Hello,

We sell science kits to schools from a catalogue. We would like a four-wheel toy car that pupils build themselves and that runs on sunlight or on a battery. We expect to sell 4,000 kits a year.

Built, it has to stand in a storage tray that gives each car 105 x 95 mm and 60 mm of height, and weigh no more than 100 g ready to run. The battery is one 1.5 V AA cell (IEC R6, up to 14.5 mm across and 50.5 mm long). Our lesson sheets assume a motor of 0.2 W. We want at least 0.5 m/s on a smooth, level floor, from the cell and in full sun. It only has to go straight ahead. Pupils must be able to choose sun, battery or stop, and sunlight must never charge the cell. They change the cell without tools.

Schools have small screwdrivers, spanners and soldering irons. No step may need a push of more than 150 N, and pupils should not have to adjust the gearing. They should be able to see how the drive works once the car is built. It is used in classrooms and in dry, sunny yards.

Cars get leaned on. Our test presses down on the body with 50 N, 20 mm to one side of the centre line and about 15 mm inside the driven axle. Nothing may break or stay bent.

We have a laser cutter, a lathe, a small mill, saws, 3D printers and a packing bench. Local firms do wood, sheet metal, stamping, wire work, cold heading, die cutting, and plastic and rubber moulding for us, and we buy fasteners and electrical parts from distributors.

Regards,
Product manager, school kits

# The design

**What the car must overcome**

1. I plan for 92 g, or 0.90 N. I assume a drag of 8.5% of that, 0.077 N, for plain bearings and rubber on a smooth floor.
2. The 50 N test puts 50 x 55.5/70 = 40 N on the driven axle of a 70 mm wheelbase. With the tyres 82 mm apart, the nearer wheel takes 40 x 61/82 = 30 N.

**One motor for two supplies**

3. One AA cell gives 1.5 V and a small panel gives 2 V, so one motor suits both. Two cells would add 23 g and a larger holder, which breaks the 100 g limit.
4. I choose an N20-size, 2 V, 0.2 W motor: 4,200 rpm at 0.3 mN m, 1 mN m stalled. The panel is 59 x 60 mm and gives 2 V x 180 mA = 0.36 W.
5. A three-place slide switch joins the motor to the minus lead of the cell or of the panel, with a stop between. The two minus leads never meet, so the panel cannot charge the cell.

**Gearing that fits between the wheels**

6. A worm with a 20-tooth wheel gives 210 rpm, or 0.3 m/s on 27 mm tyres: too slow. Spur gears of 6 and 36 teeth, module 0.5, need 10.5 mm between centres. The motor would then lie across the car and run 3 mm into the axle blocks. I lay it along the car, where a 6-tooth pinion drives a 36-tooth crown gear. This gear is 18.8 mm across, so 23 mm wheels would leave only 2.1 mm under it, too little for a yard. Wheels of 27 mm leave 27/2 - 18.8/2 = 4.1 mm.
7. At 2 V the motor's free speed is 4,200/0.7 = 6,000 rpm. On the cell it is 4,500 rpm, with 0.75 mN m stalled.
   - Drag at the motor: 0.077 N x 13.5 mm/(6 x 0.85) = 0.20 mN m.
   - On the cell: 4,500 x (1 - 0.20/0.75) = 3,300 rpm, or 0.8 m/s. At 2 V it is about 1.1 m/s.
   - Driven axle: needs 1.04 mN m and gets 0.75 x 6 x 0.85 = 3.8 mN m stalled on the cell.
   - The front axle runs free.
8. Starting in the sun is tighter. The motor gives about 2.5 mN m per ampere and needs 40 mA to turn itself. With the drag, starting takes 40 + 0.20/0.0025 = 120 mA. The panel leans at 29 degrees, so with the sun overhead a 120 mA panel would give only 120 x cos 29° = 105 mA. The 180 mA panel gives 180 x cos 29° = 157 mA.

**A mesh that pupils cannot get wrong**

9. The teeth run freely with the crown gear's tips 1.05 to 1.7 mm from the motor's axis. The wheels leave 0.6 mm of end play each way. That alone would carry the gear from 1.28 mm out of this range on either side.
10. So one ABS moulding, the saddle, holds the motor and ends in a fork. Its cheeks hold the gear's hub with 0.15 mm of play, which keeps the tips at 1.2 to 1.35 mm. Its slots take the axle, with 0.4 mm free below, so the blocks carry the car. Its M2 screws pass 2.4 mm holes and are tightened last, where the axle has set it.

**Deck, blocks and axles**

11. The deck is 85 x 60 x 2 mm clear PETG, so the drive shows through it. Laser cutting makes its outline, gear notch and holes at once and needs no tool. A moulded tray would need a large one.
12. The blocks pivot on the axles, so the deck is a beam between them: 50 x 55.5 x 14.5/70 = 575 N mm. If only the nearer half carries this, less its holes, the stress is 575/17.4 = 33 MPa. Screw holes about double this, to 66 MPa. Acrylic sheet breaks at about 70 MPa, and broken acrylic cuts a leaning hand, so the deck is PETG, which is tougher.
13. Four ABS blocks hang under the corners, each with a plain 2.15 mm bearing in its outer wall. Ribs hold the bolt heads, so a pupil turns only the nuts on top.
14. The axles are 2 mm hard-drawn stainless wire. The tyre runs 12.25 mm outside the bearing's middle: 30 x 12.25/0.785 = 470 MPa, less than half of the 1,000 MPa or more at which this wire takes a set.
15. Each PP hub is pressed on a knurl 0.09 mm larger than its bore and stops on a step, so no gauge is needed. I estimate 80 to 130 N. The pinion and crown gear must sit more exactly, so the kit maker fits them.

**A panel that leans on what is there**

16. Laid flat beside the 17 mm cell holder, the panel would leave 9 mm of the deck's length open, less than the gear's 17 mm notch. Leaning at 29 degrees, its low edge rests on the front nuts and its back on the cell, through a foam pad. No posts are needed.
17. A hook-and-loop pad on a foam wedge holds the low end. For a new cell, the pupil unplugs the panel, peels it off and lifts the cell from its open holder.

**How each piece is made**

- Deck: laser cut from film-covered sheet.
- Blocks, hubs, saddle and gears: injection moulded. 4,000 cars need 16,000 blocks and as many hubs, enough for small moulds. Walls have draft; side slides form the blocks' bearings and the hubs' grooves.
- Pinion in nylon, crown gear in acetal: bore and teeth lie in the same mould half, so they run true.
- Tyres: EPDM, pressed between two like mould halves.
- Axles: wire with ends stepped down to 1.7 mm and rolled knurls. Both are alike; the front one does not use its middle knurl.
- Foam pad: die cut. Foam wedge: cut from bevelled strip.
- Bought: motor, panel, switch, holder, cell, two-pole plug and socket, hook-and-loop pad, sleeves, wire, M3 and M2 screws and nuts.

**Order of building**

1. The kit maker presses the pinion onto the motor shaft and the crown gear onto the rear axle.
2. Screw the switch under the deck and the holder on top.
3. Put the bolts in the blocks, thread the blocks on the axles, and press on the wheels with their tyres.
4. Bolt on the front axle.
5. Push the saddle up over the rear axle. Put the motor in nose first and press its tail down.
6. Bolt on the rear axle, then tighten the saddle's screws.
7. Solder the leads. The four from holder and socket pass the deck in pairs through two 3.5 mm holes and hang in loose loops below, clear of the gear.
8. Clip in the cell, stick on wedge and pads, press on the panel and plug it in.

**Check against the brief**

| Target | Verdict |
|---|---|
| 105 x 95 x 60 mm | Met: 97 x 86 x 56 mm, and about 0.6 mm longer with the tyres stretched on |
| 100 g | 92 g estimated, about 98 g with a 3 mm deck; to be weighed |
| One AA cell, 0.2 W motor | Met: the 14.7 mm bay leaves 2.8 mm for the spring behind a 50.5 mm cell |
| 0.5 m/s | 0.8 on the cell, about 1.1 in full sun but only with the panel facing it, by estimate; to be tested. Missed when heading away from a 60° sun |
| Straight ahead | Not shown: bolt play can skew an axle by 0.8/57.5, or 0.8°; to be tested with squared blocks |
| Sun, battery or stop; no charging | Met |
| Cell change without tools | Met |
| No push over 150 N | 130 N estimated; to be tested |
| No gear adjustment | Met: the fork sets the mesh |
| Drive visible | Met: clear deck, open notch |
| Small screwdrivers, spanners, soldering irons | Met; the wheels are pressed on by hand |
| Classrooms and dry, sunny yards | To be tested in yards, with 4.1 mm under the gear; heat in the sun to be tested |
| 50 N on the body | Missed by calculation: the axle holds, but screw holes raise the deck's stress to 66 MPa, past the 50 MPa at which PETG yields; the deck must be thicker |
| 4,000 a year | Suits small moulds and laser cutting |

Weak spots, all still open:

- The crown gear clears the ground by 4.1 mm, which is still to be tested in yards. If it catches, the wheels must grow.
- Starting takes about 120 mA of the panel's 180 mA, so the car may not start in less than two thirds of full sun. Heading away from a sun 60° high, it gets only 180 x cos 59° = 93 mA and won't start, so the buyer must still be asked whether the lesson sheets can have pupils head it toward the sun. If not, the panel must lean less than 18 degrees.
- Play in the bolt holes lets a bearing sit up to 0.4 mm out of place, so pupils must square the blocks before tightening. The kit lacks a gauge for this and needs one.
- The PETG deck softens sooner in the sun than acrylic and yields at about 50 MPa, less than the 66 MPa at the screw holes. It must become 3 mm thick, for 66 x 4/9 = 29 MPa and about 6 g more; the model still has 2 mm. The load and heat tests must then show that it doesn't stay bent. Overtightened nuts can still dent it.
- A hard sideways push bends a fork cheek until a hub meets its block. The cheek's stress at that 0.5 mm of bend must be worked out before release.

design.py (build123d, millimetres) builds the pieces and their assembly, and ends with product, the parts list, where each made piece names the folder of its shop programs. Its other words: bodies: what moves as one, the first standing still; joins: how the copies of a body hold; joints: a tree, each at 0 in the pose drawn; holds_by: the pair that keeps a setting, or hand, or load; loose: taken away before the rest moves; flexible: thin and springy; stops: copies that meet at the end of a range; couples: gears, screws, belts and cables; rolls: how it runs on the floor; cables: drawn only; order: each copy with the way it comes from, and how far; show: about six seconds of the product at work; along: threaded on before the wire is fixed; yearly: how many are made in a year; spec: the ratings, loads, sizes and flows of such a product; turn: leaves its place by turning; drives: what moves each axis; tolerances: datums, sizes and fits that matter, by piece.

FILE: design.py
"""Solar and battery four-wheel car kit. x runs from the front (-) to the driven rear axle (+), y across, z up."""
import math

from build123d import *


BASE = (Align.CENTER, Align.CENTER, Align.MIN)
HANG = (Align.CENTER, Align.CENTER, Align.MAX)
draft = 1  # moulded walls
shut_off = 3  # open ends of mouldings, where the cavity shuts on the core
lead_in = 0.3
root_r = 0.5  # inside corners of mouldings

# Running gear
wheelbase = 70
width = 86  # over the hubs, and the axles' length
tyre_d, tyre_w = 27, 3  # leaves 4.1 under the crown gear
tyre_stretch = 0.8  # the bore is 3.8% under its seat
hub_d, hub_w = 22.2, 4
groove_d, groove_w = 21.2, 2  # the tyre's seat
dish_d, dish_depth = 17.5, 2.2
boss_d = 4.2
end_play = 1.2  # between the hubs' bosses and the blocks, with both wheels pressed home
axle_d = 2
journal_d, journal_l, point = 1.7, 4, 0.2  # stepped ends, over their knurls: they pass gear and bearings freely, and the step stops the wheel
hub_bore, hub_guide = journal_d - 0.09, axle_d + 0.1  # a press fit by hand, and the boss's free bore behind it
seat_d, seat_l = 2.12, 6  # the middle knurl, over its crests
crown_bore = seat_d - 0.09  # slides along the plain wire, and grips only on that knurl

# Axle blocks
block_l, block_w, block_wall = 15, 22, 1.5
block_h = 11.5
block_y = 18.5  # from the middle of the car
axle_drop = 7  # under the deck
recess_rim, recess_depth = 1.2, 0.5
bearing_bore, bearing_d, bearing_out = 2.15, 4.4, 0.5  # plain bearing and its thrust boss
block_screw_ys = (12.5, 21.5)
block_hole, m3_hole = 3.1, 3.2  # close holes in blocks and deck keep the axles square
m2_hole = 2.4  # lets the saddle settle on the rear axle
trap_af, trap_rib, trap_h, trap_l = 5.65, 1.2, 1.8, 15  # two ribs keep the bolts' heads from turning, over the axle

# Deck
deck_l, deck_w, deck_t, deck_r = 85, 60, 2, 6
notch_w, notch_l, notch_r = 15, 17, 2  # clears the crown gear
spare_hole_d = 3
wire_hole_d, wire_hole_x, wire_hole_ys = 3.5, -13.5, (-5, 21)

# Motor, N20 size, and its saddle
motor_d, motor_h, motor_l, motor_cap = 12, 10, 15, 2
motor_boss_d, motor_boss_l, motor_edge_r = 4, 0.7, 0.4
shaft_d, shaft_l = 1, 4  # over the crests of its knurl
motor_x = 24  # its front face
motor_tag_y, motor_tag_l = 4, 1.8
saddle_x, saddle_screw_y = 20.5, 10  # its two screws
saddle_l, saddle_w, saddle_h, saddle_wall = 12.5, 14.6, 11.5, 1.2
bed_w = motor_d - 0.08  # at the motor's axis: a push fit, which centres it
bed_depth = motor_h + 0.1  # the ears seat on the deck, and the motor stays clear of it
saddle_lip, motor_float = 1.2, 0.3  # the stop behind the end cap, and the motor's room between it and the fork
tongue_w = 7  # carries that stop
# The saddle ends in a fork. Its cheeks hold the crown gear's hub and its slots sit on the axle, so one moulding sets the mesh.
fork_w, fork_past, fork_drop = 12.6, 3.5, 4  # across its foot, beyond the axle, and its top under the deck
fork_play = 0.15  # of the crown gear between the cheeks, and so of the rear axle
fork_slot, fork_relief = 2.15, 0.4  # the slots are free under the axle, so the blocks carry the car
fork_floor_y = 0.6  # a floor stiffens the near cheek, which keeps the teeth from bottoming
ear_r, ear_t = 5, 2.5
nut_trap_af, nut_trap_depth = 4.15, 1  # takes an ISO 4032 M2 nut

# Gears: a spur pinion drives a crown gear 6 to 1, 1.9 mm above the axle.
# The teeth run free with the crown's tips 1.05 to 1.7 from the motor's axis; the fork keeps them at 1.2 to 1.35.
module, pressure_angle = 0.5, 20
pinion_teeth, crown_teeth, pinion_shift = 6, 36, 0.35
pinion_d, pinion_l, pinion_gap = 4.25, 3.8, 0.3  # the gap is to the motor's boss
pinion_bore = shaft_d - 0.06  # blind: the knurled shaft's end stops on its floor
crown_d = 18.8
crown_rim, crown_web, crown_dish = 1, 1.2, 0.3
tooth_root_r = 0.12
crown_tooth_h, crown_tip_y = 1.1, 1.2  # the tips from the motor's axis, with the hub against the near cheek
crown_gap_in, crown_gap_out = (1.2, 0.95), (1.37, 0.45)  # tooth gaps at tip and root, for 0.1 to 0.2 of backlash
crown_gap_skew = 0.1  # across the rim
crown_hub_l = 8.6

# Slide switch, three places
switch_x, switch_y = 15.5, 20.5
switch_step = 1.5  # from place to place
switch_l, switch_w, switch_h = 10.6, 5.7, 5.5
switch_flange_l, switch_flange_t, switch_screw_pitch = 20.5, 0.5, 16
switch_collar_d, switch_collar_h = 3.8, 2.2  # tapped M2
switch_tag_pitch, switch_tag_l = 3.3, 3
knob_w, knob_h = 3, 5  # above the deck
slot_l, slot_w, slot_r = 8.4, 4, 0.8

# Cell holder: a stock one, open at the top, for one IEC R6 (AA) cell, 14.5 x 50.5 at most
holder_w, holder_l, holder_h, holder_r = 17, 58, 15, 2.5
holder_wall, holder_floor, holder_end = 1.5, 1, 4
holder_keel, holder_chine, holder_side = 9, 5, 6.5  # the cradle: underside, its bevel, its low walls
holder_y = -1
holder_clip_l, holder_clip_h, clip_lead = 20, 14, 0.4  # a clip on each side, with room for finger and thumb beside them
bay_d = 14.7
cell_d, cell_l, cell_button = 14.3, 50.3, 1.2
cell_up = 10.6  # its axis over the deck
eyelet_up, eyelet_d, eyelet_shank, eyelet_bore, eyelet_head = 9.8, 4.6, 2.8, 2, 0.5
eyelet_recess_d, eyelet_recess = 8, 0.5
plus_boss_d, plus_boss = 7.8, 1.2  # carries the plus contact
lead_x, lead_up, tail_up, tail_d = -5.6, 2.6, 11, 0.6  # the lead, and the tag wire from the eyelet
spring_d, spring_press = 9, 0.2  # 9 long when free, 3 as fitted

# Solar panel
panel_l, panel_w, panel_r, panel_slope = 59, 60, 1.8, 29
panel_board, panel_resin = 1.6, 1.8
panel_x = -32.5  # its low edge, on the front nuts
field_l, field_w, field_t, field_from = 42, 54, 0.3, 7
finger_pitch, finger_w, finger_h, fingers = 2, 0.9, 0.1, 27
terminal_at, terminal_ys = 43, (-3, 3)  # solder pads on the back
# The panel leans on the front nuts and the cell, and hook-and-loop holds its low end down. It peels off for a change of cell.
pad_l, pad_w, pad_t, pad_r, pad_at = 40, 10, 1.5, 1, 30  # self-adhesive foam on its back, over the cell and the front clip
wedge_l, wedge_w, wedge_x = 10.5, 20, -30.5  # self-adhesive foam strip on the deck
hook_l, hook_t = 12, 1  # each half of the hook-and-loop pad, which is as wide as the wedge

# Two-pole plug and socket, JST PH, 2 mm pitch
pin_pitch, pin_d, pin_tail = 2, 0.5, 3.4
socket_l, socket_t, socket_w, socket_wall = 6, 4.5, 5.9, 0.6
socket_foot_l, socket_foot_h = 0.8, 0.3  # the ridge at each side of its back
window_l, window_w, window_at = 1.4, 1.2, 3.8  # latch windows
plug_l, plug_out = 6.8, 2
sleeve_d, sleeve_l, sleeve_splay = 2.2, 11, 0.45
socket_at, socket_yaw, socket_dip = (25.5, 10, 45), -30, 8
wire_d = 1.3  # 26 AWG

# Screws and nuts: thread, head diameter, head height (ISO 7045); thread, flats, height (ISO 4017, ISO 4032)
pan_m3, pan_m2 = (3, 5.6, 2.4), (2, 4, 1.6)
bolt_m3 = (3, 5.5, 2)  # its head
nut_m3, nut_m2 = (3, 5.5, 2.4), (2, 4, 1.6)
screw_l, holder_screw_l = 8, 10

# Worked out
axle_z = tyre_d / 2
front_x, rear_x = -wheelbase / 2, wheelbase / 2
deck_z = axle_z + axle_drop
deck_top = deck_z + deck_t
thrust_y = block_y + block_w / 2 + bearing_out
motor_z = deck_z - bed_depth + motor_h / 2
mesh_offset = motor_z - axle_z
ratio = crown_teeth / pinion_teeth
pinion_x = motor_x + motor_boss_l + pinion_gap
pinion_depth = motor_x + shaft_l - pinion_x
block_screws = [(x, side * y) for x in (front_x, rear_x) for side in (-1, 1) for y in block_screw_ys]
saddle_screws = [(saddle_x, side * saddle_screw_y) for side in (-1, 1)]
switch_screws = [(switch_x + side * switch_screw_pitch / 2, switch_y) for side in (-1, 1)]
holder_inner = holder_l / 2 - holder_wall
cell_plus_y = -holder_inner + plus_boss + eyelet_head
panel_z = deck_top + nut_m3[2]
field_z = panel_board + panel_resin - field_t
crown_root_y = crown_tip_y + fork_play / 2 + crown_tooth_h
crown_hub_back = crown_hub_l / 2 - crown_root_y
boss_back = width / 2 - hub_w - thrust_y - end_play / 2  # the boss reaches from the wheel to the block
axle_step = (axle_d - journal_d) / 2
axle_knurls = [(point - width / 2, journal_l - width / 2), (-seat_l / 2, seat_l / 2), (width / 2 - journal_l, width / 2 - point)]  # fine and straight


def lean(height, angle):
    return height * math.tan(math.radians(angle))


def under_panel(x):
    """Height of the panel's back over the deck."""
    return panel_z - deck_top + lean(x - panel_x, panel_slope)


def wedge_top(x):
    return under_panel(x) - 2 * hook_t / math.cos(math.radians(panel_slope))


wedge_corners = [(0, 0), (wedge_l, 0), (wedge_l, wedge_top(wedge_x + wedge_l)), (0, wedge_top(wedge_x))]


# ---------------------------------------------------------------- made pieces

def make_deck():
    with BuildPart() as deck:
        with BuildSketch() as outline:
            RectangleRounded(deck_l, deck_w, deck_r)
            with Locations((deck_l / 2, 0)):
                Rectangle(2 * notch_l, notch_w, mode=Mode.SUBTRACT)
            fillet(outline.vertices().filter_by_position(Axis.Y, -notch_w / 2, notch_w / 2), notch_r)
        extrude(amount=deck_t)
        with BuildSketch():
            for d, places in deck_holes():
                with Locations(*places):
                    Circle(d / 2)
            with Locations((switch_x, switch_y)):
                RectangleRounded(slot_l, slot_w, slot_r)
        extrude(amount=deck_t, mode=Mode.SUBTRACT)
    return deck.part


def deck_holes():
    return [(m2_hole, saddle_screws + switch_screws),
            (spare_hole_d, [(saddle_x, 0)]),
            (m3_hole, block_screws + [(0, holder_y)]),
            (wire_hole_d, [(wire_hole_x, y) for y in wire_hole_ys])]


def block_recess():
    """The sunk panel in the block's outer face, on that face."""
    with BuildSketch(Plane.XZ.offset(-block_w / 2)) as panel:
        with Locations((0, -block_h / 2)):
            RectangleRounded(block_l - 2 * recess_rim, block_h - 2 * recess_rim, 1)
    return panel.sketch


def block_room():
    """The channel under the block's top, open below and toward the middle of the car."""
    with BuildPart() as room:
        with BuildSketch(Plane.XY.offset(-block_wall)):
            with Locations((0, -block_w / 2 - block_wall - recess_depth)):
                RectangleRounded(block_l - 2 * block_wall, 2 * block_w, 0.8)
        extrude(amount=-(block_h - block_wall), taper=-draft / 2)
        fillet(room.edges().group_by(Axis.Z)[-1], root_r)
        with BuildSketch(Plane.XY.offset(-block_wall)):  # ribs beside the bolts' heads
            with Locations((0, sum(block_screw_ys) / 2 - block_y)), GridLocations(trap_af + trap_rib, 0, 2, 1):
                SlotOverall(trap_l, trap_rib, rotation=90)
        extrude(amount=-trap_h, taper=draft, mode=Mode.SUBTRACT)
        wall, mouth = block_w / 2 - block_wall - recess_depth, bearing_bore / 2 + lead_in
        with BuildSketch(Plane.XZ.offset(-wall)):  # the bearing's inner lead-in runs out downward, so that the core forms it
            with Locations((0, mouth - axle_drop)):
                SlotOverall(block_h, 2 * mouth, rotation=90, align=(Align.MAX, Align.CENTER))
        extrude(amount=-lead_in, taper=45)
    return room.part


def block_body():
    with BuildPart() as body:
        with BuildSketch():
            Rectangle(block_l, block_w)
        with BuildSketch(Plane.XY.offset(-block_h)):
            side, end = lean(block_h, draft / 2), lean(block_h, shut_off)
            with Locations((0, (side - end) / 2)):
                Rectangle(block_l + 2 * side, block_w + side + end)
        loft(ruled=True)
        uprights = body.edges().filter_by(lambda edge: abs(edge.center().Z + block_h / 2) < 1)
        fillet(uprights.sort_by(Axis.Y)[-2:], 0.8)
    return body.part


def make_block():
    """Origin in the top face, +y toward the wheel."""
    body, room, recess = block_body(), block_room(), block_recess()
    with BuildPart() as block:
        add(body)
        add(room, mode=Mode.SUBTRACT)
        extrude(recess, amount=recess_depth, both=True, mode=Mode.SUBTRACT)
        with Locations(Plane(origin=(0, block_w / 2 - recess_depth, -axle_drop), z_dir=(0, 1, 0))):
            Cylinder(bearing_d / 2, recess_depth + bearing_out, align=BASE)
        floor = block_w / 2 - recess_depth
        fillet(block.edges().filter_by(lambda edge: abs(edge.center().Y - floor) < 0.01 and edge.bounding_box().size.Y < 0.01), 0.8 * root_r)
        with Locations(Plane(origin=(0, block_w / 2 + bearing_out, -axle_drop), z_dir=(0, 1, 0))):
            CounterSinkHole(bearing_bore / 2, bearing_bore / 2 + lead_in, depth=5, counter_sink_angle=90)
        with Locations(*[(0, y - block_y) for y in block_screw_ys]):
            Hole(block_hole / 2, depth=2 * block_wall)
    return block.part


def bore_section(d, z0, z1):
    """Half section of a press-fit bore with a lead-in at each mouth, from z1 down to z0."""
    r = d / 2
    return [(r + lead_in, z1), (r, z1 - lead_in), (r, z0 + lead_in), (r + lead_in, z0)]


def make_hub():
    """Axis z, the dished face toward +z. The cone in its bore seats on the axle's step when the axle's end is flush."""
    face, floor, back = hub_w / 2, hub_w / 2 - dish_depth, -hub_w / 2 - boss_back
    slope, bore, guide = lean(dish_depth, 3 * draft), hub_bore / 2, hub_guide / 2
    step, mouth = face - journal_l + journal_d / 2, guide + lean(boss_back, draft / 2)
    with BuildPart() as hub:
        with BuildSketch(Plane.XZ) as section:
            Polygon((bore + point, face), (bore, face - point), (bore, step - bore), (guide, step - guide),
                    (mouth, back + lead_in), (mouth + lead_in, back), (boss_d / 2, back), (boss_d / 2 + lean(boss_back, draft), -face),
                    (hub_d / 2, -face), (hub_d / 2, -tyre_w / 2), (groove_d / 2, -groove_w / 2),
                    (groove_d / 2, groove_w / 2), (hub_d / 2, tyre_w / 2), (hub_d / 2, face),
                    (dish_d / 2, face), (dish_d / 2 - slope, floor), (boss_d / 2 + slope, floor), (boss_d / 2, face), align=None)
            fillet([v for v in section.vertices() if abs(v.Y - floor) < 0.01], root_r)
            fillet([v for v in section.vertices() if abs(v.Y + face) < 0.01 and boss_d / 2 < v.X < boss_d], 2 * root_r)
            fillet([v for v in section.vertices() if abs(v.Y - face) < 0.01 and v.X > axle_d], 0.25)
        revolve(axis=Axis.Z)
    return hub.part


def make_tyre():
    seat, shoulder = (groove_d - tyre_stretch) / 2, (hub_d - tyre_stretch) / 2
    crest = tyre_d / 2
    with BuildPart() as tyre:
        with BuildSketch(Plane.XZ):
            with BuildLine():
                Polyline((crest - tyre_w / 2, tyre_w / 2), (shoulder, tyre_w / 2), (seat, groove_w / 2),
                         (seat, -groove_w / 2), (shoulder, -tyre_w / 2), (crest - tyre_w / 2, -tyre_w / 2))
                ThreePointArc((crest - tyre_w / 2, -tyre_w / 2), (crest, 0), (crest - tyre_w / 2, tyre_w / 2))
            make_face()
        revolve(axis=Axis.Z)
    return tyre.part


def axle_half():
    """The outline over the knurls' crests, from the crown gear's seat to the stepped end at +z."""
    end, r = width / 2, journal_d / 2
    return [(seat_d / 2, seat_l / 2 - lead_in), (axle_d / 2, seat_l / 2), (axle_d / 2, end - journal_l - axle_step),
            (r, end - journal_l), (r, end - point), (r - point, end), (0, end)]


def make_axle():
    with BuildPart() as axle:
        with BuildSketch(Plane.XZ):
            Polygon((0, 0), (seat_d / 2, 0), *axle_half(), align=None)
            mirror(about=Plane.XZ)
        revolve(axis=Axis.Z)
    return axle.part


def pinion_outline():
    """Involute teeth, one of them along +y."""
    alpha = math.radians(pressure_angle)
    pitch_r = module * pinion_teeth / 2
    base_r, foot_r, tip_r = pitch_r * math.cos(alpha), pitch_r - module * (1.25 - pinion_shift), pinion_d / 2

    def point(r, tooth, side):
        roll = math.acos(min(1, base_r / r))
        half = (math.pi / 2 + 2 * pinion_shift * math.tan(alpha)) / pinion_teeth + math.tan(alpha) - alpha - math.tan(roll) + roll
        turn = math.pi / 2 + 2 * math.pi * tooth / pinion_teeth + side * half
        return r * math.cos(turn), r * math.sin(turn)

    with BuildSketch() as outline:
        with BuildLine():
            for k in range(pinion_teeth):
                for side in (-1, 1):
                    Line(point(foot_r, k, side), point(base_r, k, side))
                    Spline(*[point(base_r + (tip_r - base_r) * n / 4, k, side) for n in range(5)])
                RadiusArc(point(tip_r, k, -1), point(tip_r, k, 1), -tip_r)
                RadiusArc(point(foot_r, k, 1), point(foot_r, k + 1, -1), -foot_r)
        make_face()
        fillet([v for v in outline.vertices() if math.hypot(v.X, v.Y) < foot_r + 0.01], tooth_root_r)
    return outline.sketch


def make_pinion():
    """Axis z, from the motor's side. The outer end is closed, so the melt runs round the bore without a weld line."""
    teeth = pinion_outline()
    with BuildPart() as pinion:
        extrude(teeth, amount=pinion_l)
        with Locations(Plane.XY.rotated((180, 0, 0))):
            CounterSinkHole(pinion_bore / 2, pinion_bore / 2 + lead_in / 2, depth=pinion_depth, counter_sink_angle=60)
    return pinion.part


def crown_gap():
    """One tooth gap. It lies along the pinion's axis, beside the gear's centre, and opens toward the rim."""
    inner, outer = (math.sqrt(r * r - mesh_offset ** 2) for r in (crown_d / 2 - crown_rim, crown_d / 2))
    with BuildPart() as gap:
        for along in (-0.3, 1.3):
            tip, root = (a + (b - a) * along for a, b in zip(crown_gap_in, crown_gap_out))
            top = root + (tip - root) * 1.2
            with BuildSketch(Plane.YZ.offset(-(inner + (outer - inner) * along))) as section:
                with Locations((mesh_offset + crown_gap_skew * (0.5 - along), 0)):
                    Polygon((-root / 2, 0), (root / 2, 0), (top / 2, 1.2 * crown_tooth_h), (-top / 2, 1.2 * crown_tooth_h), align=None)
                fillet(section.vertices().group_by(Axis.Y)[0], tooth_root_r)
        loft(ruled=True)
    return gap.part


def make_crown_gear():
    """Axis z, teeth toward +z, their roots at z = 0."""
    rim, back = crown_d / 2, -crown_dish - crown_web
    nose, gap = crown_hub_l - crown_hub_back, crown_gap()
    with BuildPart() as gear:
        with BuildSketch(Plane.XZ) as section:
            Polygon(*bore_section(crown_bore, -crown_hub_back, nose), (boss_d / 2, -crown_hub_back),
                    (boss_d / 2 + lean(back + crown_hub_back, draft), back), (rim, back), (rim, crown_tooth_h),
                    (rim - crown_rim, crown_tooth_h), (rim - crown_rim, -crown_dish),
                    (boss_d / 2 + lean(nose + crown_dish, draft), -crown_dish), (boss_d / 2, nose), align=None)
            fillet([v for v in section.vertices() if abs(v.Y + crown_dish) < 0.01 and v.X < rim / 2], root_r)
            fillet([v for v in section.vertices() if abs(v.Y - back) < 0.01 and v.X < rim / 2], root_r / 2)
            fillet([v for v in section.vertices() if abs(v.Y + crown_dish) < 0.01 and v.X > rim / 2], crown_dish - 0.05)
        revolve(axis=Axis.Z)
        with PolarLocations(0, crown_teeth):
            add(gap, mode=Mode.SUBTRACT)
    return gear.part


def saddle_body():
    """The trough round the motor, the tongue under its free end, and the stock of the fork."""
    tongue_l = saddle_x - motor_x + motor_l + motor_float + saddle_wall + lean(saddle_h, shut_off)
    fork_l, flare = rear_x - saddle_x + fork_past, 2 * lean(saddle_h, shut_off)
    with BuildPart() as body:
        for start, end, across, angle in ((ear_r - saddle_l, ear_r, saddle_w, draft / 2), (-tongue_l, 0, tongue_w + flare, shut_off),
                                          (0, fork_l, fork_w + flare, shut_off)):
            for depth in (0, saddle_h):
                with BuildSketch(Plane.XY.offset(-depth)):
                    with Locations(((start + end) / 2, 0)):
                        Rectangle(end - start - 2 * lean(depth, shut_off), across - 2 * lean(depth, angle))
            loft(ruled=True)
    return body.part


def saddle_room():
    """The motor's bed, open over the tongue's lip, and the room in and over the fork."""
    face, axle_x, far = motor_x - saddle_x, rear_x - saddle_x, 2 * motor_l
    bed = bed_w - 2 * lean(motor_h / 2, draft / 2)
    cheek = (crown_hub_l + fork_play) / 2 - lean(bed_depth - axle_drop - boss_d / 2, draft / 2)
    cheek_at = lambda depth: cheek + lean(bed_depth - depth, draft / 2)
    with BuildPart() as room:
        with BuildSketch(Plane.XY.offset(-bed_depth)):  # bed
            with Locations((face, 0)):
                RectangleRounded(far, bed, motor_edge_r, align=(Align.MAX, Align.CENTER))
        extrude(amount=bed_depth, taper=-draft / 2)
        with BuildSketch(Plane.YZ):  # leaves a radius along the floor
            Rectangle(2 * motor_d, bed_depth, align=(Align.CENTER, Align.MAX))
            with Locations((0, -bed_depth)):
                RectangleRounded(bed + 0.1, bed_depth, 1, align=(Align.CENTER, Align.MIN), mode=Mode.SUBTRACT)
            Rectangle(2 * motor_d, bed_depth / 2, align=(Align.CENTER, Align.MAX), mode=Mode.SUBTRACT)
        extrude(amount=far, both=True, mode=Mode.SUBTRACT)
        with Locations((face - motor_l - motor_float, 0, saddle_lip - bed_depth)):  # lip
            Box(far, far, 2 * saddle_lip, align=(Align.MAX, Align.CENTER, Align.MAX), mode=Mode.SUBTRACT)
        with BuildSketch(Plane.YZ) as gap:  # between the cheeks
            Trapezoid(2 * cheek_at(0), bed_depth, 90 - draft / 2, rotation=180, align=(Align.CENTER, Align.MIN))
            fillet(gap.vertices().group_by(Axis.Y)[0], root_r)
        extrude(amount=far)
        with BuildSketch(Plane.YZ.offset(ear_r)):  # the crown gear's way through the floor
            Polygon((fork_floor_y + lean(saddle_h, draft / 2), -saddle_h), (cheek_at(saddle_h), -saddle_h), (cheek_at(0), 0), (fork_floor_y, 0), align=None)
        extrude(amount=far)
        with BuildSketch(Plane.YZ.offset(ear_r + 2 * root_r)):  # lead-in for its hub
            with Locations((0, -fork_drop)):
                Trapezoid(2 * (cheek_at(fork_drop) + lead_in), 2 * lead_in, 45, rotation=180, align=(Align.CENTER, Align.MIN))
        extrude(amount=far)
        with BuildSketch(Plane.XZ) as over:  # over the cheeks
            Polygon((ear_r, 0), (ear_r + lean(fork_drop, draft), -fork_drop), (far, -fork_drop), (far, 0), align=None)
            fillet(over.vertices().group_by(Axis.Y)[0].sort_by(Axis.X)[0], root_r)
        extrude(amount=saddle_w, both=True)
        with BuildSketch(Plane.XZ):  # slots for the axle
            foot = axle_drop + axle_d / 2 + fork_relief
            with Locations((axle_x, -foot / 2)):
                SlotOverall(foot, fork_slot, rotation=90)
            with Locations((axle_x, -fork_drop)):
                Trapezoid(fork_slot + 4 * lead_in, 3 * lead_in, 45, rotation=180, align=(Align.CENTER, Align.MIN))
        extrude(amount=saddle_w, both=True)
    return room.part


def make_saddle():
    """Origin in the top face, between the two screws."""
    body, room = saddle_body(), saddle_room()
    with BuildPart() as saddle:
        with BuildSketch():
            SlotCenterToCenter(2 * saddle_screw_y, 2 * ear_r, rotation=90)
        extrude(amount=-ear_t - root_r, taper=shut_off)
        with BuildSketch(Plane.YZ):  # leaves a radius under each ear
            with Locations((saddle_w / 2 - lean(2 * ear_t, draft), -ear_t)):
                RectangleRounded(2 * ear_r, 2 * ear_t, root_r, align=(Align.MIN, Align.MAX))
            mirror(about=Plane.YZ)
        extrude(amount=saddle_l, both=True, mode=Mode.SUBTRACT)
        add(body)
        add(room, mode=Mode.SUBTRACT)
        with BuildSketch(Plane.XY.offset(-ear_t)):
            with GridLocations(0, 2 * saddle_screw_y, 1, 2):
                RegularPolygon(nut_trap_af / 2, 6, major_radius=False)
        extrude(amount=nut_trap_depth, mode=Mode.SUBTRACT)
        with GridLocations(0, 2 * saddle_screw_y, 1, 2):
            Hole(m2_hole / 2, depth=ear_t)
    return saddle.part


def make_pad():
    with BuildPart() as pad:
        with BuildSketch():
            RectangleRounded(pad_w, pad_l, pad_r)
        extrude(amount=pad_t)
    return pad.part


def make_wedge():
    """As cut from the strip: x along the deck, y up to the panel."""
    with BuildPart() as wedge:
        with BuildSketch():
            Polygon(*wedge_corners, align=None)
        extrude(amount=wedge_w / 2, both=True)
    return wedge.part


# ---------------------------------------------------------------- bought pieces

def pan_screw(size, length):
    d, head, high = size
    with BuildPart() as screw:
        with BuildSketch(Plane.XZ):
            with BuildLine():
                Polyline((0.28 * head, high), (0, high), (0, -length), (0.38 * d, -length), (d / 2, 0.12 * d - length),
                         (d / 2, 0), (head / 2, 0), (head / 2, 0.45 * high))
                RadiusArc((head / 2, 0.45 * high), (0.28 * head, high), -0.75 * high)
            make_face()
        revolve(axis=Axis.Z)
        for plane in (Plane.XZ, Plane.YZ):  # cross recess
            with BuildSketch(plane):
                Polygon((-0.27 * head, high), (-0.1 * head, 0.35 * high), (0.1 * head, 0.35 * high), (0.27 * head, high), align=None)
            extrude(amount=0.11 * d, both=True, mode=Mode.SUBTRACT)
    return screw.part


def hex_nut(size):
    d, flats, high = size
    with BuildPart() as nut:
        with BuildSketch():
            RegularPolygon(flats / 2, 6, major_radius=False)
            Circle(d / 2, mode=Mode.SUBTRACT)
        extrude(amount=high)
        with BuildSketch(Plane.XZ):  # 30 degree chamfers
            reach = 0.1 * flats
            Polygon((0, 0), (0.49 * flats, 0), (0.49 * flats + reach, lean(reach, 30)),
                    (0.49 * flats + reach, high - lean(reach, 30)), (0.49 * flats, high), (0, high), align=None)
        revolve(axis=Axis.Z, mode=Mode.INTERSECT)
    return nut.part


def make_block_screw():
    d, head = bolt_m3[0], hex_nut(bolt_m3)
    with BuildPart() as bolt:
        add(head)
        Cylinder(d / 2, bolt_m3[2], align=BASE)
        Cylinder(d / 2, screw_l, align=HANG)
        chamfer(bolt.edges().sort_by(Axis.Z)[0], 0.12 * d)
    return bolt.part


def make_holder_screw():
    return pan_screw(pan_m3, holder_screw_l)


def make_screw_m2():
    return pan_screw(pan_m2, screw_l)


def make_nut_m3():
    return hex_nut(nut_m3)


def make_nut_m2():
    return hex_nut(nut_m2)


def motor_section(x):
    with BuildSketch(Plane.YZ.offset(x)) as section:
        Circle(motor_d / 2)
        Rectangle(motor_d, motor_h, mode=Mode.INTERSECT)
    return section.sketch


def make_motor():
    """The steel can. Shaft along +x from the front face."""
    section = motor_section(0)
    with BuildPart() as can:
        extrude(section, amount=-(motor_l - motor_cap))
        fillet(can.edges().group_by(Axis.X)[-1], motor_edge_r)
        with Locations(Plane.YZ):
            Cylinder(motor_boss_d / 2, motor_boss_l, align=BASE)
            Cylinder(shaft_d / 2 + 0.03, 2 * motor_l, mode=Mode.SUBTRACT)
    return can.part


def make_motor_cap():
    """The end cap with its bearing boss and two solder tags."""
    section = motor_section(-motor_l)
    with BuildPart() as cap:
        extrude(section, amount=motor_cap)
        with Locations(Plane.YZ.offset(-motor_l)):
            Cylinder(motor_boss_d / 2, 1, align=HANG)
            with GridLocations(2 * motor_tag_y, 0, 2, 1):
                Box(0.3, 1.5, motor_tag_l, align=HANG)
            Cylinder(shaft_d / 2 + 0.03, motor_cap, align=BASE, mode=Mode.SUBTRACT)
    return cap.part


def make_motor_shaft():
    with BuildPart() as shaft:
        with Locations(Plane.YZ.offset(shaft_l)):
            Cylinder(shaft_d / 2, shaft_l + motor_l - 0.1, align=HANG)
        chamfer(shaft.edges().sort_by(Axis.X)[-1], 0.1)
    return shaft.part


def make_switch():
    """Frame, base and three tags; the flange's face at z = 0."""
    with BuildPart() as frame:
        with BuildSketch():
            RectangleRounded(switch_flange_l, switch_w, 1)
        extrude(amount=-switch_flange_t)
        with GridLocations(switch_screw_pitch, 0, 2, 1):
            Cylinder(switch_collar_d / 2, switch_collar_h, align=HANG)
            Hole(pan_m2[0] / 2)
        Box(switch_l, switch_w, switch_h, align=HANG)
        with Locations((0, 0, -switch_flange_t)):
            Box(switch_l - 1, switch_w - 1, 3, align=HANG, mode=Mode.SUBTRACT)
        Box(knob_w + 2 * switch_step, knob_w + 0.2, switch_flange_t, align=HANG, mode=Mode.SUBTRACT)
        with BuildSketch(Plane.XZ):
            with Locations((0, -switch_h - switch_tag_l / 2 + 0.5)), GridLocations(switch_tag_pitch, 0, 3, 1):
                RectangleRounded(1.8, switch_tag_l + 1, 0.6)
            with Locations((0, -switch_h - switch_tag_l + 1)), GridLocations(switch_tag_pitch, 0, 3, 1):
                Circle(0.45, mode=Mode.SUBTRACT)
        extrude(amount=0.2, both=True)
    return frame.part


def make_switch_slider():
    with BuildPart() as slider:
        with Locations((0, 0, -switch_flange_t - 0.05)):
            Box(6, switch_w - 1.1, 2.9, align=HANG)
            Box(knob_w, knob_w, switch_flange_t + 0.05 + deck_t + knob_h, align=BASE)
        with BuildSketch(Plane.XZ):  # grip ribs
            with Locations((0, deck_t + knob_h)), GridLocations(0.75, 0, 3, 1):
                Rectangle(0.35, 0.35, rotation=45)
        extrude(amount=knob_w, both=True, mode=Mode.SUBTRACT)
    return slider.part


def make_holder():
    """Origin under the middle of the floor; the plus end toward -y."""
    side, bay_up = holder_w / 2, cell_up + (bay_d - cell_d) / 2
    with BuildPart() as holder:
        with BuildSketch(Plane.XZ):  # cradle
            Polygon((0, 0), (holder_keel / 2, 0), (side, holder_chine), (side, holder_side), (0, holder_side), align=None)
            mirror(about=Plane.YZ)
        extrude(amount=holder_inner, both=True)
        with BuildSketch(Plane.XZ):  # clips, with a lead-in between their lips
            with Locations((0, holder_side)):
                Rectangle(holder_w, holder_clip_h - holder_side, align=(Align.CENTER, Align.MIN))
            with Locations((0, holder_clip_h)):
                Trapezoid(cell_d, 2 * clip_lead, 45, rotation=180, align=(Align.CENTER, Align.MIN), mode=Mode.SUBTRACT)
        extrude(amount=holder_clip_l / 2, both=True)
        with GridLocations(0, holder_l - holder_end, 1, 2):
            Box(holder_w, holder_end, holder_side, align=BASE)
        with Locations((0, 0, holder_floor)):
            with GridLocations(0, holder_l - holder_end - 1, 1, 2):
                Box(holder_w - 2.4, holder_end - 1, holder_h, align=BASE, mode=Mode.SUBTRACT)
            Box(holder_keel - 2.5, 2 * holder_inner, holder_side, align=BASE, mode=Mode.SUBTRACT)
        with BuildSketch(Plane.XZ):  # bay
            with Locations((0, bay_up)):
                Circle(bay_d / 2)
        extrude(amount=holder_inner, both=True, mode=Mode.SUBTRACT)
        for end in (-1, 1):
            with BuildSketch(Plane.XZ.offset(-end * (holder_inner + holder_wall / 2))) as wall:
                Rectangle(holder_w, holder_h, align=(Align.CENTER, Align.MIN))
                fillet(wall.vertices().group_by(Axis.Y)[-1], holder_r)
            extrude(amount=holder_wall / 2, both=True)
        for ends in (holder.faces().sort_by(Axis.Y)[0], holder.faces().sort_by(Axis.Y)[-1]):
            fillet(ends.edges().filter_by(lambda edge: edge.center().Z > 0.1), 0.6)
        with Locations(Plane.XZ.offset(holder_inner)), Locations((0, eyelet_up)):
            Cylinder(plus_boss_d / 2, plus_boss, align=HANG)
        with Locations(Plane.XZ.offset(holder_l / 2), Plane.XZ.offset(-holder_l / 2)):
            with Locations((0, eyelet_up)):
                Cylinder(eyelet_recess_d / 2, 2 * eyelet_recess, mode=Mode.SUBTRACT)
                Cylinder(eyelet_shank / 2, 2 * holder_end, mode=Mode.SUBTRACT)
            with Locations((lead_x, lead_up)):
                Cylinder(wire_d / 2 + 0.15, 2 * holder_wall, mode=Mode.SUBTRACT)
            with Locations((lead_x, tail_up)):
                Cylinder(tail_d / 2 + 0.1, 2 * holder_wall, mode=Mode.SUBTRACT)
        Hole(m3_hole / 2, depth=holder_floor)
    return holder.part


def eyelet(grip):
    """A rolled brass eyelet along z, its outer head on z = 0."""
    with BuildPart() as rivet:
        Cylinder(eyelet_shank / 2, grip, align=HANG)
        Cylinder(eyelet_d / 2, 2 * eyelet_head, align=BASE)
        fillet(rivet.edges().sort_by(Axis.Z)[-1], 0.6)
        with Locations((0, 0, -grip)):
            Cylinder(eyelet_d / 2, eyelet_head, align=HANG)
        Hole(eyelet_bore / 2)
        with Locations((0, 0, 2 * eyelet_head)), PolarLocations(eyelet_d / 2, 6, 15):  # splits in the rolled rim
            Box(1.4, 0.25, 1, mode=Mode.SUBTRACT)
    return rivet.part


def make_plus_contact():
    return eyelet(holder_wall - eyelet_recess + plus_boss)


def make_minus_contact():
    return eyelet(holder_wall - eyelet_recess)


def holder_tag(end):
    """The wire that leads from an eyelet back through the end wall and down to the lead's crimp."""
    out, back = end * (holder_l / 2 + tail_d / 2), end * (holder_inner - tail_d / 2)
    share = (eyelet_d / 2 - 0.04) / math.hypot(lead_x, tail_up - eyelet_up)
    with BuildPart() as tag:
        with BuildLine() as path:
            FilletPolyline((lead_x * share, out, eyelet_up + (tail_up - eyelet_up) * share), (lead_x, out, tail_up),
                           (lead_x, back, tail_up), (lead_x, back, lead_up - tail_d), radius=0.4)
        with BuildSketch(Plane(path.line @ 0, z_dir=path.line % 0)):
            Circle(tail_d / 2)
        sweep()
    return tag.part


def make_plus_tag():
    return holder_tag(-1)


def make_minus_tag():
    return holder_tag(1)


def make_holder_spring():
    """Conical coil on the minus end wall, along z, as fitted."""
    high = holder_inner - cell_plus_y - cell_l + spring_press - tail_d
    with BuildPart() as spring:
        with BuildLine() as coil:
            Helix(high / 3, high, spring_d / 2, center=(0, 0, tail_d / 2), cone_angle=-40)
        with BuildSketch(Plane(coil.line @ 0, z_dir=coil.line % 0)):
            Circle(tail_d / 2)
        sweep(is_frenet=True)
        with Locations(Plane(origin=(eyelet_d / 2, -0.1, tail_d / 2), z_dir=(1, 0, 0))):  # its leg, riveted by the eyelet
            Cylinder(0.45 * tail_d, (spring_d - eyelet_d) / 2 + 0.1, align=BASE)
    return spring.part


def make_cell():
    with BuildPart() as cell:
        Cylinder(cell_d / 2, cell_l - cell_button, align=BASE)
        fillet(cell.edges().filter_by(GeomType.CIRCLE), 0.5)
        with BuildSketch(Plane.XY.offset(cell_l - cell_button)):  # the ring round the plus cap
            Circle(5.2)
            Circle(4.4, mode=Mode.SUBTRACT)
        extrude(amount=-0.3, mode=Mode.SUBTRACT)
        Cylinder(2.55, cell_l, align=BASE)
    return cell.part


def panel_outline(z):
    with BuildSketch(Plane.XY.offset(z)) as outline:
        with Locations((panel_l / 2, 0)):
            RectangleRounded(panel_l, panel_w, panel_r)
    return outline.sketch


def make_panel():
    """The backing board, x up the slope from its low edge, with two solder terminals behind."""
    outline = panel_outline(0)
    with BuildPart() as board:
        extrude(outline, amount=panel_board)
        with Locations(*[(terminal_at, y) for y in terminal_ys]):
            Cylinder(1.8, 0.6, align=HANG)
    return board.part


def make_panel_resin():
    outline = panel_outline(panel_board)
    with BuildPart() as resin:
        extrude(outline, amount=panel_resin)
        fillet(resin.edges().group_by(Axis.Z)[-1], panel_resin - 0.3)
        with Locations((field_from + field_l / 2, 0, field_z)):
            Box(field_l, field_w, panel_resin, align=BASE, mode=Mode.SUBTRACT)
    return resin.part


def make_panel_silicon():
    """The silicon, with its collector fingers running up the slope."""
    with BuildPart() as cells:
        with BuildSketch(Plane.YZ.offset(field_from)):
            with Locations((0, field_z)):
                Rectangle(field_w, field_t, align=(Align.CENTER, Align.MIN))
            with Locations((0, field_z + field_t)), GridLocations(finger_pitch, 0, fingers, 1):
                Polygon((-finger_w / 2, 0), (finger_w / 2, 0), (0, finger_h), align=None)
        extrude(amount=field_l)
    return cells.part


def make_hook_pad():
    with BuildPart() as half:
        with BuildSketch():
            RectangleRounded(hook_l, wedge_w, pad_r)
        extrude(amount=hook_t)
    return half.part


def make_loop_pad():
    return make_hook_pad()


def plug_outline(x, grow):
    """The plug's section with its key, poles along z."""
    with BuildSketch(Plane.YZ.offset(x)) as outline:
        Rectangle(socket_t - 2 * socket_wall + grow, socket_w - 2 * socket_wall + grow)
        with Locations((socket_t / 2 - socket_wall, 0)):
            Rectangle(2 * socket_wall, pin_pitch + grow)
    return outline.sketch


def make_socket():
    """Mouth toward +x, pins out of its back."""
    mouth = plug_outline(socket_l + plug_out - plug_l, 0)
    with BuildPart() as socket:
        Box(socket_l, socket_t, socket_w, align=(Align.MIN, Align.CENTER, Align.CENTER))
        fillet(socket.edges().filter_by(Axis.X), 0.4)
        Box(socket_foot_l, socket_t - 0.8, socket_w + 2 * socket_foot_h, align=(Align.MIN, Align.CENTER, Align.CENTER))
        extrude(mouth, amount=plug_l, mode=Mode.SUBTRACT)
        with Locations(Plane.XZ.offset(socket_t / 2)), Locations((window_at, 0)), GridLocations(0, pin_pitch + socket_wall, 1, 2):
            Box(window_l, window_w, socket_wall, align=HANG, mode=Mode.SUBTRACT)
        with Locations(Plane.YZ.offset(-pin_tail)), GridLocations(0, pin_pitch, 1, 2):
            Cylinder(pin_d / 2, pin_tail + socket_l - 1, align=BASE)
    return socket.part


def make_plug():
    nose = socket_l + plug_out - plug_l
    section = plug_outline(nose, -0.06)
    with BuildPart() as plug:
        extrude(section, amount=plug_l)
        with Locations(Plane.YZ.offset(socket_l + plug_out)):
            Box(socket_t - 0.6, socket_w - 0.2, 0.8, align=HANG)
            with GridLocations(0, pin_pitch, 1, 2):
                Box(2, 1.6, 2, align=HANG, mode=Mode.SUBTRACT)
                Cylinder(pin_d / 2, plug_l, align=HANG, mode=Mode.SUBTRACT)
    return plug.part


def make_sleeve():
    """Heat-shrink tube as shrunk, along z from the socket's back: over the pin, then over the soldered wire, which lies toward +x."""
    with BuildPart() as sleeve:
        for x, z, d in ((0, 0, 1.3), (0, 1.2, 1.5), (sleeve_splay / 2, 2.6, sleeve_d), (sleeve_splay, sleeve_l, sleeve_d)):
            with BuildSketch(Plane.XY.offset(z)), Locations((x, 0)):
                Circle(d / 2)
        loft(ruled=True)
        Cylinder(pin_d / 2, pin_tail, align=BASE, mode=Mode.SUBTRACT)
        with Locations((0.7 * sleeve_splay, 0, pin_tail)):
            Cylinder(wire_d / 2 + 0.05, sleeve_l, align=BASE, mode=Mode.SUBTRACT)
    return sleeve.part

# ---------------------------------------------------------------- places

outward = {-1: Rot(90, 0, 0), 1: Rot(-90, 0, 0)}  # z toward the near and the far side
corners = [(x, side) for x in (front_x, rear_x) for side in (-1, 1)]
wheel_places = [Pos(x, side * (width - hub_w) / 2, axle_z) * outward[side] for x, side in corners]
motor_place = Pos(motor_x, 0, motor_z)
holder_place = Pos(0, holder_y, deck_top)
panel_place = Pos(panel_x, 0, panel_z) * Rot(0, -panel_slope, 0)
socket_place = Pos(*socket_at) * Rot(0, 0, socket_yaw) * Rot(0, socket_dip, 0)
pad_place = panel_place * Pos(pad_at, holder_y, -pad_t)
hook_x = wedge_x + wedge_l / 2
hook_place = Pos(hook_x, 0, deck_top + wedge_top(hook_x)) * Rot(0, -panel_slope, 0)

if __name__ == "__main__":
    block, hub, tyre, axle = make_block(), make_hub(), make_tyre(), make_axle()
    block_screw, screw_m2, m3_nut, m2_nut = make_block_screw(), make_screw_m2(), make_nut_m3(), make_nut_m2()
    sleeve = make_sleeve()
    assembly = Compound(children=[
        Pos(0, 0, deck_z) * make_deck(),  # Deck-1
        *[Pos(x, side * block_y, deck_z) * Rot(0, 0, 90 - 90 * side) * block for x, side in corners],  # Axle block
        *[Pos(x, y, deck_z - block_wall) * Rot(180, 0, 30) * block_screw for x, y in block_screws],  # Block screw
        *[Pos(x, y, deck_top) * Rot(0, 0, 30) * m3_nut for x, y in block_screws],  # Nut M3
        *[Pos(x, 0, axle_z) * outward[1] * axle for x in (front_x, rear_x)],  # Axle
        *[place * hub for place in wheel_places],  # Hub
        *[place * tyre for place in wheel_places],  # Tyre
        Pos(rear_x, crown_root_y, axle_z) * outward[-1] * make_crown_gear(),  # Crown gear-1
        Pos(pinion_x, 0, motor_z) * Rot(0, 90, 0) * make_pinion(),  # Pinion-1
        motor_place * make_motor(),  # Motor-1
        motor_place * make_motor_cap(),  # Motor end cap-1
        motor_place * make_motor_shaft(),  # Motor shaft-1
        Pos(saddle_x, 0, deck_z) * make_saddle(),  # Saddle-1
        Pos(switch_x, switch_y, deck_z) * make_switch(),  # Switch-1
        Pos(switch_x + switch_step, switch_y, deck_z) * make_switch_slider(),  # Switch slider-1
        *[Pos(x, y, deck_top) * screw_m2 for x, y in saddle_screws + switch_screws],  # Screw M2
        *[Pos(x, y, deck_z - ear_t + nut_trap_depth - nut_m2[2]) * m2_nut for x, y in saddle_screws],  # Nut M2
        holder_place * make_holder(),  # Cell holder-1
        holder_place * Pos(0, eyelet_recess - holder_l / 2, eyelet_up) * outward[-1] * make_plus_contact(),  # Plus contact-1
        holder_place * Pos(0, holder_l / 2 - eyelet_recess, eyelet_up) * outward[1] * make_minus_contact(),  # Minus contact-1
        holder_place * make_plus_tag(),  # Plus tag-1
        holder_place * make_minus_tag(),  # Minus tag-1
        holder_place * Pos(0, holder_inner, eyelet_up) * outward[-1] * make_holder_spring(),  # Holder spring-1
        holder_place * Pos(0, 0, holder_floor) * make_holder_screw(),  # Holder screw-1
        Pos(0, holder_y, deck_z - nut_m3[2]) * m3_nut,  # Nut M3
        holder_place * Pos(0, cell_plus_y + cell_l, cell_up) * outward[-1] * make_cell(),  # Cell-1
        pad_place * make_pad(),  # Foam pad-1
        Pos(wedge_x, 0, deck_top) * Rot(90, 0, 0) * make_wedge(),  # Foam wedge-1
        hook_place * make_hook_pad(),  # Hook pad-1
        hook_place * Pos(0, 0, hook_t) * make_loop_pad(),  # Loop pad-1
        panel_place * make_panel(),  # Solar panel-1
        panel_place * make_panel_resin(),  # Panel resin-1
        panel_place * make_panel_silicon(),  # Panel silicon-1
        socket_place * make_socket(),  # Socket-1
        socket_place * make_plug(),  # Plug-1
        *[socket_place * Pos(0, 0, side * pin_pitch / 2) * Rot(0, -90, 0) * Rot(0, 0, 90 - 90 * side) * sleeve for side in (-1, 1)],  # Sleeve
    ])


# ---------------------------------------------------------------- wiring

def on(place, *point):
    return tuple((place * Pos(*point)).position)


def lead(colour, *way, start="frame"):
    """A wire from a body through points on the frame. A point may come with its heading; the others head from neighbour to neighbour."""
    points = [Vector(step[0] if len(step) == 2 else step) for step in way]
    through = []
    for k, step in enumerate(way):
        before, after = points[max(k - 1, 0)], points[min(k + 1, len(way) - 1)]
        heading = Vector(step[1]) if len(step) == 2 else after - before
        through.append(["frame" if k else start, [round(v, 2) for v in points[k]], [round(v, 3) for v in heading.normalized()]])
    return {"d": wire_d, "finish": colour + " plastic", "through": through}


def through_deck(hole, side):
    """Straight down through a wire hole, beside its neighbour."""
    y = wire_hole_ys[hole] + side * (wire_d / 2 + 0.05)
    return [((wire_hole_x, y, z), (0, 0, -1)) for z in (deck_top + 0.5, deck_z - 0.3)]


def past_holder(up):
    """Down past the holder's far end, clear of the cell's way up."""
    slope = 1 / 3
    return [((x, holder_y + holder_l / 2 + 1.7, deck_top + up + slope * x), (-1, 0, -slope)) for x in (3, -6)]


def from_socket(side):
    back = tuple(Vector(on(socket_place, -1, 0, 0)) - socket_place.position)
    return [(on(socket_place, -x, 0, side * (pin_pitch / 2 + 0.7 * sleeve_splay)), back) for x in (pin_tail, sleeve_l + 0.3)]


def into_plug(side):
    back = tuple(Vector(on(socket_place, -1, 0, 0)) - socket_place.position)
    return [(on(socket_place, socket_l + plug_out + x, 0, side * pin_pitch / 2), back) for x in (0, -1.9)]


holder_leads = [(on(holder_place, lead_x, end * (holder_inner - 0.1), lead_up), (0, end, 0)) for end in (-1, 1)]
holder_exits = [(on(holder_place, lead_x, end * holder_l / 2, lead_up), (0, end, 0)) for end in (-1, 1)]
terminals = [on(panel_place, terminal_at, y, -0.6 - wire_d / 2) for y in terminal_ys]
motor_tags = [(motor_x - motor_l - motor_tag_l, side * motor_tag_y, motor_z) for side in (-1, 1)]
switch_tags = [(switch_x + k * switch_tag_pitch, switch_y, deck_z - switch_h - switch_tag_l) for k in (-1, 0, 1)]

motor_unit = "N20 brushed DC solar motor 2 V 0.2 W, 4200 rpm, starts at 40 mA, with knurled shaft and varistor suppression ring"
switch_unit = "slide switch SPDT on-off-on 0.5 A with detents"
holder_unit = "battery holder 1 x AA with leads"
hook_unit = "self-adhesive hook-and-loop pad 12 x 20, mushroom hooks"  # opens at about 45 N, before the wedge's bond
panel_unit = "solar panel 2 V 180 mA, resin on board, with leads"
# 4200 rpm at rated load, through 6 to 1 on 27 mm tyres, is 0.99 m/s; on the level it makes about 0.8 on the cell and 1.1 in full sun.
motor_rpm, motor_running, motor_stall, gear_efficiency = 4200, 0.0003, 0.001, 0.85  # torques in N m, at 2 V


def copies(name, *numbers):
    return [f"{name}-{n}" for n in numbers]


def put(names, way, travel):
    return {"put": names, "from": list(way), "travel": travel}


UP, DOWN, FAR = (0, 0, 1), (0, 0, -1), (0, 1, 0)
panel_up = [-math.sin(math.radians(panel_slope)), 0, math.cos(math.radians(panel_slope))]
mesh_at = [rear_x - crown_d / 2 + crown_rim, 0, motor_z]
motor_tilt = 6  # lifts its end cap over the tongue's lip
motor_way = [-math.cos(math.radians(motor_tilt)), 0, math.sin(math.radians(motor_tilt))]
plug_way = list(Vector(on(socket_place, 1, 0, 0)) - socket_place.position)


def corner_steps(n):
    """A block, with its bolts in, is threaded on the axle's end; the wheel is pressed on after it, as far as the step."""
    side = (0, corners[n - 1][1], 0)
    return [{"group": f"block {n}", "steps": [{"put": [f"Axle block-{n}"]}, put(copies("Block screw", 2 * n - 1, 2 * n), DOWN, 25)]},
            put([f"@block {n}"], side, 40),
            {"group": f"wheel {n}", "steps": [{"put": [f"Hub-{n}"]}, put([f"Tyre-{n}"], side, 10)]},
            put([f"@wheel {n}"], side, 20)]


product = {
    "name": "Solar and battery four-wheel toy car kit",
    "yearly": 4000,
    "pieces": {
        "Deck": {"folder": "deck", "material": "PETG", "finish": "clear"},
        "Axle block": {"folder": "block", "material": "ABS", "finish": "#3f8fe6 plastic"},
        "Hub": {"folder": "hub", "material": "PP", "finish": "#ffa80a plastic"},
        "Tyre": {"folder": "tyre", "material": "rubber EPDM", "finish": "#a8351f rubber"},
        "Axle": {"folder": "axle", "material": "stainless steel 304", "finish": "stainless steel"},  # hard-drawn wire
        "Crown gear": {"folder": "crown_gear", "material": "acetal (POM)", "finish": "#eeeeea plastic"},
        "Pinion": {"folder": "pinion", "material": "PA6", "finish": "#eeeeea plastic"},
        "Saddle": {"folder": "saddle", "material": "ABS", "finish": "#e4e4e2 plastic"},
        "Foam pad": {"folder": "pad", "material": "foam", "finish": "black foam"},
        "Foam wedge": {"folder": "wedge", "material": "foam", "finish": "black foam"},
        "Hook pad": {"bought": hook_unit, "material": "PA6", "finish": "black plastic", "grams": 0.1},
        "Loop pad": {"bought": hook_unit, "material": "PA6", "finish": "black fabric", "grams": 0.1},
        "Block screw": {"bought": "ISO4017 M3x8", "finish": "nickel steel"},
        "Holder screw": {"bought": "ISO7045 M3x10", "finish": "nickel steel"},
        "Screw M2": {"bought": "ISO7045 M2x8", "finish": "nickel steel"},
        "Nut M3": {"bought": "ISO4032 M3", "finish": "nickel steel"},
        "Nut M2": {"bought": "ISO4032 M2", "finish": "nickel steel"},
        "Motor": {"bought": motor_unit, "material": "steel", "finish": "zinc steel", "grams": 4.4},
        "Motor end cap": {"bought": motor_unit, "material": "PA6", "finish": "black plastic", "grams": 0.4},
        "Motor shaft": {"bought": motor_unit, "material": "steel", "finish": "steel"},
        "Switch": {"bought": switch_unit, "material": "steel", "finish": "nickel steel", "grams": 0.9,
                   "threads": [{"male": False, "d": 2, "pitch": 0.4, "from": [x - switch_x, 0, 0], "to": [x - switch_x, 0, -switch_collar_h]}
                               for x, _ in switch_screws]},
        "Switch slider": {"bought": switch_unit, "material": "acetal (POM)", "finish": "black plastic", "grams": 0.2},
        "Cell holder": {"bought": holder_unit, "material": "ABS", "finish": "black plastic", "grams": 3.5},
        "Plus contact": {"bought": holder_unit, "material": "brass", "finish": "brass", "grams": 0.2},
        "Minus contact": {"bought": holder_unit, "material": "brass", "finish": "brass", "grams": 0.2},
        "Plus tag": {"bought": holder_unit, "material": "steel", "finish": "nickel steel"},
        "Minus tag": {"bought": holder_unit, "material": "steel", "finish": "nickel steel"},
        "Holder spring": {"bought": holder_unit, "material": "spring steel", "finish": "nickel steel", "grams": 0.2, "flexible": True},
        "Cell": {"bought": "CELL AA", "finish": "nickel steel", "grams": 23},
        "Solar panel": {"bought": panel_unit, "material": "FR4", "finish": "black plastic", "grams": 7},
        "Panel resin": {"bought": panel_unit, "material": "epoxy", "finish": "#a2a4a8 plastic", "grams": 6},
        "Panel silicon": {"bought": panel_unit, "material": "silicon", "finish": "#9699a6 plastic", "grams": 1.6},
        "Socket": {"bought": "JST PH 2-pole header B2B-PH-K, 2 A", "material": "PA6", "finish": "white plastic"},
        "Plug": {"bought": "JST PH 2-pole plug PHR-2, 2 A", "material": "PA6", "finish": "white plastic"},
        "Sleeve": {"bought": "heat-shrink tube 1.5 mm 2:1", "material": "HDPE", "finish": "black plastic"},
    },
    "bodies": {
        "frame": ["Deck-1"],
        "front axle": ["Axle-1", *copies("Hub", 1, 2), *copies("Tyre", 1, 2)],
        "rear axle": ["Axle-2", "Crown gear-1", *copies("Hub", 3, 4), *copies("Tyre", 3, 4)],
        "rotor": ["Motor shaft-1", "Pinion-1"],
        "slider": ["Switch slider-1"],
        "panel": ["Solar panel-1", "Panel resin-1", "Panel silicon-1", "Foam pad-1", "Loop pad-1"],
    },
    "joins": [
        *[[f"Hub-{n}", f"Axle-{(n + 1) // 2}", "press"] for n in (1, 2, 3, 4)],
        *[[f"Tyre-{n}", f"Hub-{n}", "press"] for n in (1, 2, 3, 4)],  # stretched over the rim into the groove
        ["Crown gear-1", "Axle-2", "press"],
        ["Pinion-1", "Motor shaft-1", "press"],
        ["Cell-1", "Cell holder-1", "snap"],
        # Each of these four sticks by its own adhesive back.
        ["Foam pad-1", "Solar panel-1", "glue"],
        ["Loop pad-1", "Solar panel-1", "glue"],
        ["Hook pad-1", "Foam wedge-1", "glue"],
        ["Foam wedge-1", "Deck-1", "glue"],
        *[[name, "Panel resin-1", "glue"] for name in ("Solar panel-1", "Panel silicon-1")],  # cast on by the panel's maker
        ["Plug-1", "Socket-1", "press"],  # a friction lock that parts by hand
        *[[name, "Socket-1", "press"] for name in copies("Sleeve", 1, 2)],  # shrunk on over the soldered pins
    ],
    "joints": [
        {"name": "front axle", "type": "hinge", "on": "frame", "moves": "front axle", "at": [front_x, 0, axle_z], "axis": [0, 1, 0]},
        {"name": "rear axle", "type": "hinge", "on": "frame", "moves": "rear axle", "at": [rear_x, 0, axle_z], "axis": [0, 1, 0]},
        {"name": "motor", "type": "hinge", "on": "frame", "moves": "rotor", "at": [motor_x, 0, motor_z], "axis": [1, 0, 0]},
        {"name": "switch", "type": "slide", "on": "frame", "moves": "slider", "at": [switch_x + switch_step, switch_y, deck_z], "axis": [1, 0, 0],
         "range": [-2 * switch_step, 0], "holds_by": ["Switch-1", "Switch slider-1"]},
        {"name": "panel", "type": "slide", "on": "frame", "moves": "panel", "at": list(hook_place.position), "axis": panel_up,
         "range": [0, 20], "loose": True, "holds_by": ["Hook pad-1", "Loop pad-1"]},
    ],
    "stops": [{"joint": "switch", "at": at, "between": ["Switch slider-1", "Switch-1"]} for at in (-2 * switch_step, 0)],
    "couples": [{"follows": "motor", "drive": "rear axle", "ratio": ratio, "between": ["Pinion-1", "Crown gear-1"]}],
    "drives": [{"joint": "rear axle", "by": ["Motor-1", "Motor shaft-1"], "rated": round(motor_running * ratio * gear_efficiency, 4),
                "peak": round(motor_stall * ratio * gear_efficiency, 4), "speed": motor_rpm * 6 / ratio, "brake": False}],
    "rolls": {"along": [-1, 0, 0], "wheels": [["front axle", "Tyre-1"], ["front axle", "Tyre-2"], ["rear axle", "Tyre-3"], ["rear axle", "Tyre-4"]],
              "driven_by": "rear axle"},
    # Rails: the panel, 2 V and 180 mA in full sun, and the AA cell, 1.5 V and 0.3 A with the motor stalled.
    # Both plus leads meet on the motor's near tag. The switch joins its centre tag, which goes to the motor's far tag,
    # to the cell's minus (knob forward) or the panel's minus (knob back); the middle place is the stop.
    # There is no driver, brake, encoder or sensor. Wire, switch and plug bear 0.5 A or more.
    "cables": [
        # cell plus to the motor
        lead("red", holder_leads[0], holder_exits[0], (-7.6, -34.1, 25.6), (-11.9, -34.9, 26.6), (-15.1, -31.9, 27.6), (-17, -21, 28.7),
             (-16, -12, 29), (-14.1, -7.3, 26.9), *through_deck(0, -1), (-10.5, -6.7, 15.2), (-2.5, -9, 14.5), motor_tags[0]),
        # cell minus to the switch
        lead("black", holder_leads[1], holder_exits[1], (-7.5, 32, 25.3), (-12, 33, 25.7), (-17.3, 29.4, 26.3), (-18.8, 17, 27), (-18.5, 6, 28),
             (-16.8, -0.3, 28.5), (-14.7, -3.3, 26.8), *through_deck(0, 1), (-11, -1.5, 14.4), (-4, 9, 12.3), (3, 17, 10.7), (8.5, 20, 11),
             switch_tags[0]),
        # panel to its plug
        lead("black", terminals[0], (12, -3, 45.2), (21, -3, 45.8), (29.6, -3.8, 47.3), (34, -2, 46.5), (35.1, 2.3, 45.1), *into_plug(1), start="panel"),
        lead("red", terminals[1], (12, 2, 44.8), (21, -0.3, 45.2), (29.1, -3.4, 45.6), (33.5, -2.1, 44.6), (34.9, 2.2, 43.1), *into_plug(-1), start="panel"),
        # socket to the motor and to the switch
        lead("red", *from_socket(-1), (12, 19.5, 44), (9.8, 26.3, 39.5), *past_holder(12.3), (-11.4, 26.2, 30.4), (-12.8, 21.7, 27.2),
             *through_deck(1, -1), (-11, 17.3, 14.6), (-4.5, 10, 14.2), (1.5, 3.5, 13), (4.5, -1, 13.5), motor_tags[0]),
        lead("black", *from_socket(1), (11.8, 20, 46.2), (9.4, 26.4, 41.5), *past_holder(14.1), (-12.4, 27.8, 32), (-14.2, 23.3, 27.6),
             *through_deck(1, 1), (-9.7, 21.6, 14.7), (0, 19.5, 15), (7, 16, 14), (14, 16, 12.5), switch_tags[2]),
        # switch to the motor
        lead("black", switch_tags[1], (12.7, 17.5, 10.3), (7.6, 14.1, 10.3), (4.9, 9.8, 12.6), (4.9, 7.1, 14), motor_tags[1]),
    ],
    "order": [
        {"put": ["Deck-1"]},
        put(["Switch-1", "Switch slider-1"], DOWN, 20),
        put(copies("Screw M2", 3, 4), UP, 15),
        put(["Cell holder-1", "Plus contact-1", "Minus contact-1", "Plus tag-1", "Minus tag-1", "Holder spring-1"], UP, 20),
        put(["Holder screw-1"], UP, 30),
        put(["Nut M3-9"], DOWN, 15),
        {"group": "front", "steps": [{"put": ["Axle-1"]}, *corner_steps(1), *corner_steps(2)]},
        put(["@front"], DOWN, 25),
        # The kit's maker fits both gears: the crown gear against a jig's face, to the axle's middle within 0.2, the pinion to its floor.
        {"group": "motor", "steps": [{"put": ["Motor-1", "Motor end cap-1", "Motor shaft-1"]}, put(["Pinion-1"], (1, 0, 0), 10)]},
        {"group": "rear", "steps": [
            {"put": ["Axle-2"]},
            put(["Crown gear-1"], FAR, 50),
            *corner_steps(3), *corner_steps(4),
            put(["Saddle-1"], DOWN, 20),
            # The motor goes in nose first, until the pinion is in mesh, and its tail is pressed down.
            {**put(["@motor"], motor_way, 25), "turn": {"at": mesh_at, "axis": [0, 1, 0], "angle": motor_tilt}}]},
        put(["@rear"], DOWN, 25),
        put(copies("Nut M3", *range(1, 9)), UP, 15),
        # The saddle is tightened last, where the axle has set it.
        put(copies("Nut M2", 1, 2), DOWN, 15),
        put(copies("Screw M2", 1, 2), UP, 15),
        put(["Cell-1"], UP, 20),
        put(["Foam wedge-1"], UP, 15),
        put(["Hook pad-1", "Loop pad-1"], panel_up, 15),
        {"group": "panel", "steps": [{"put": ["Solar panel-1", "Panel resin-1", "Panel silicon-1"]}, put(["Foam pad-1"], [-v for v in panel_up], 15)]},
        put(["@panel"], panel_up, 25),
        # The sleeves are threaded on their wires before these are soldered
        put(["Socket-1"], plug_way, 25),
        *[put([name], [-v for v in plug_way], 4) for name in copies("Sleeve", 1, 2)],
        put(["Plug-1"], plug_way, 12),
    ],
    "show": [
        {"move": {"rear axle": -720}, "seconds": 2, "steady": True},
        {"move": {"switch": -switch_step}, "seconds": 0.8},
        {"move": {"switch": -2 * switch_step}, "seconds": 0.6},
        {"move": {"rear axle": -1440}, "seconds": 2, "steady": True},
        {"move": {"switch": -switch_step}, "seconds": 0.6},
    ],
    "tolerances": {  # the pressed bores, and the faces that set the mesh
        "Pinion": {"features": [{"at": [0, 0, pinion_depth / 2], "size": [-0.035, 0.025]}]},
        "Hub": {"features": [{"at": [0, 0, 0], "size": [-0.035, 0.03]}]},
        "Crown gear": {"features": [{"at": [0, 0, 0], "size": [-0.03, 0.035]},
                                    *[{"at": [0.8 * boss_d / 2, 0, z], "place": 0.05} for z in (-crown_hub_back, crown_hub_l - crown_hub_back)]]},
        "Saddle": {"features": [{"at": [rear_x - saddle_x - boss_d, side * (crown_hub_l + fork_play) / 2, -axle_drop - boss_d / 2], "place": 0.05}
                                for side in (-1, 1)]},
    },
    "spec": {"size": [97, 86, 56], "grams": 92, "volts": 1.5, "watts": 0.2,
             "loads": [{"on": "Deck-1", "newtons": 50, "way": list(DOWN), "at": [saddle_x, -deck_w / 3, deck_top]}]},
}
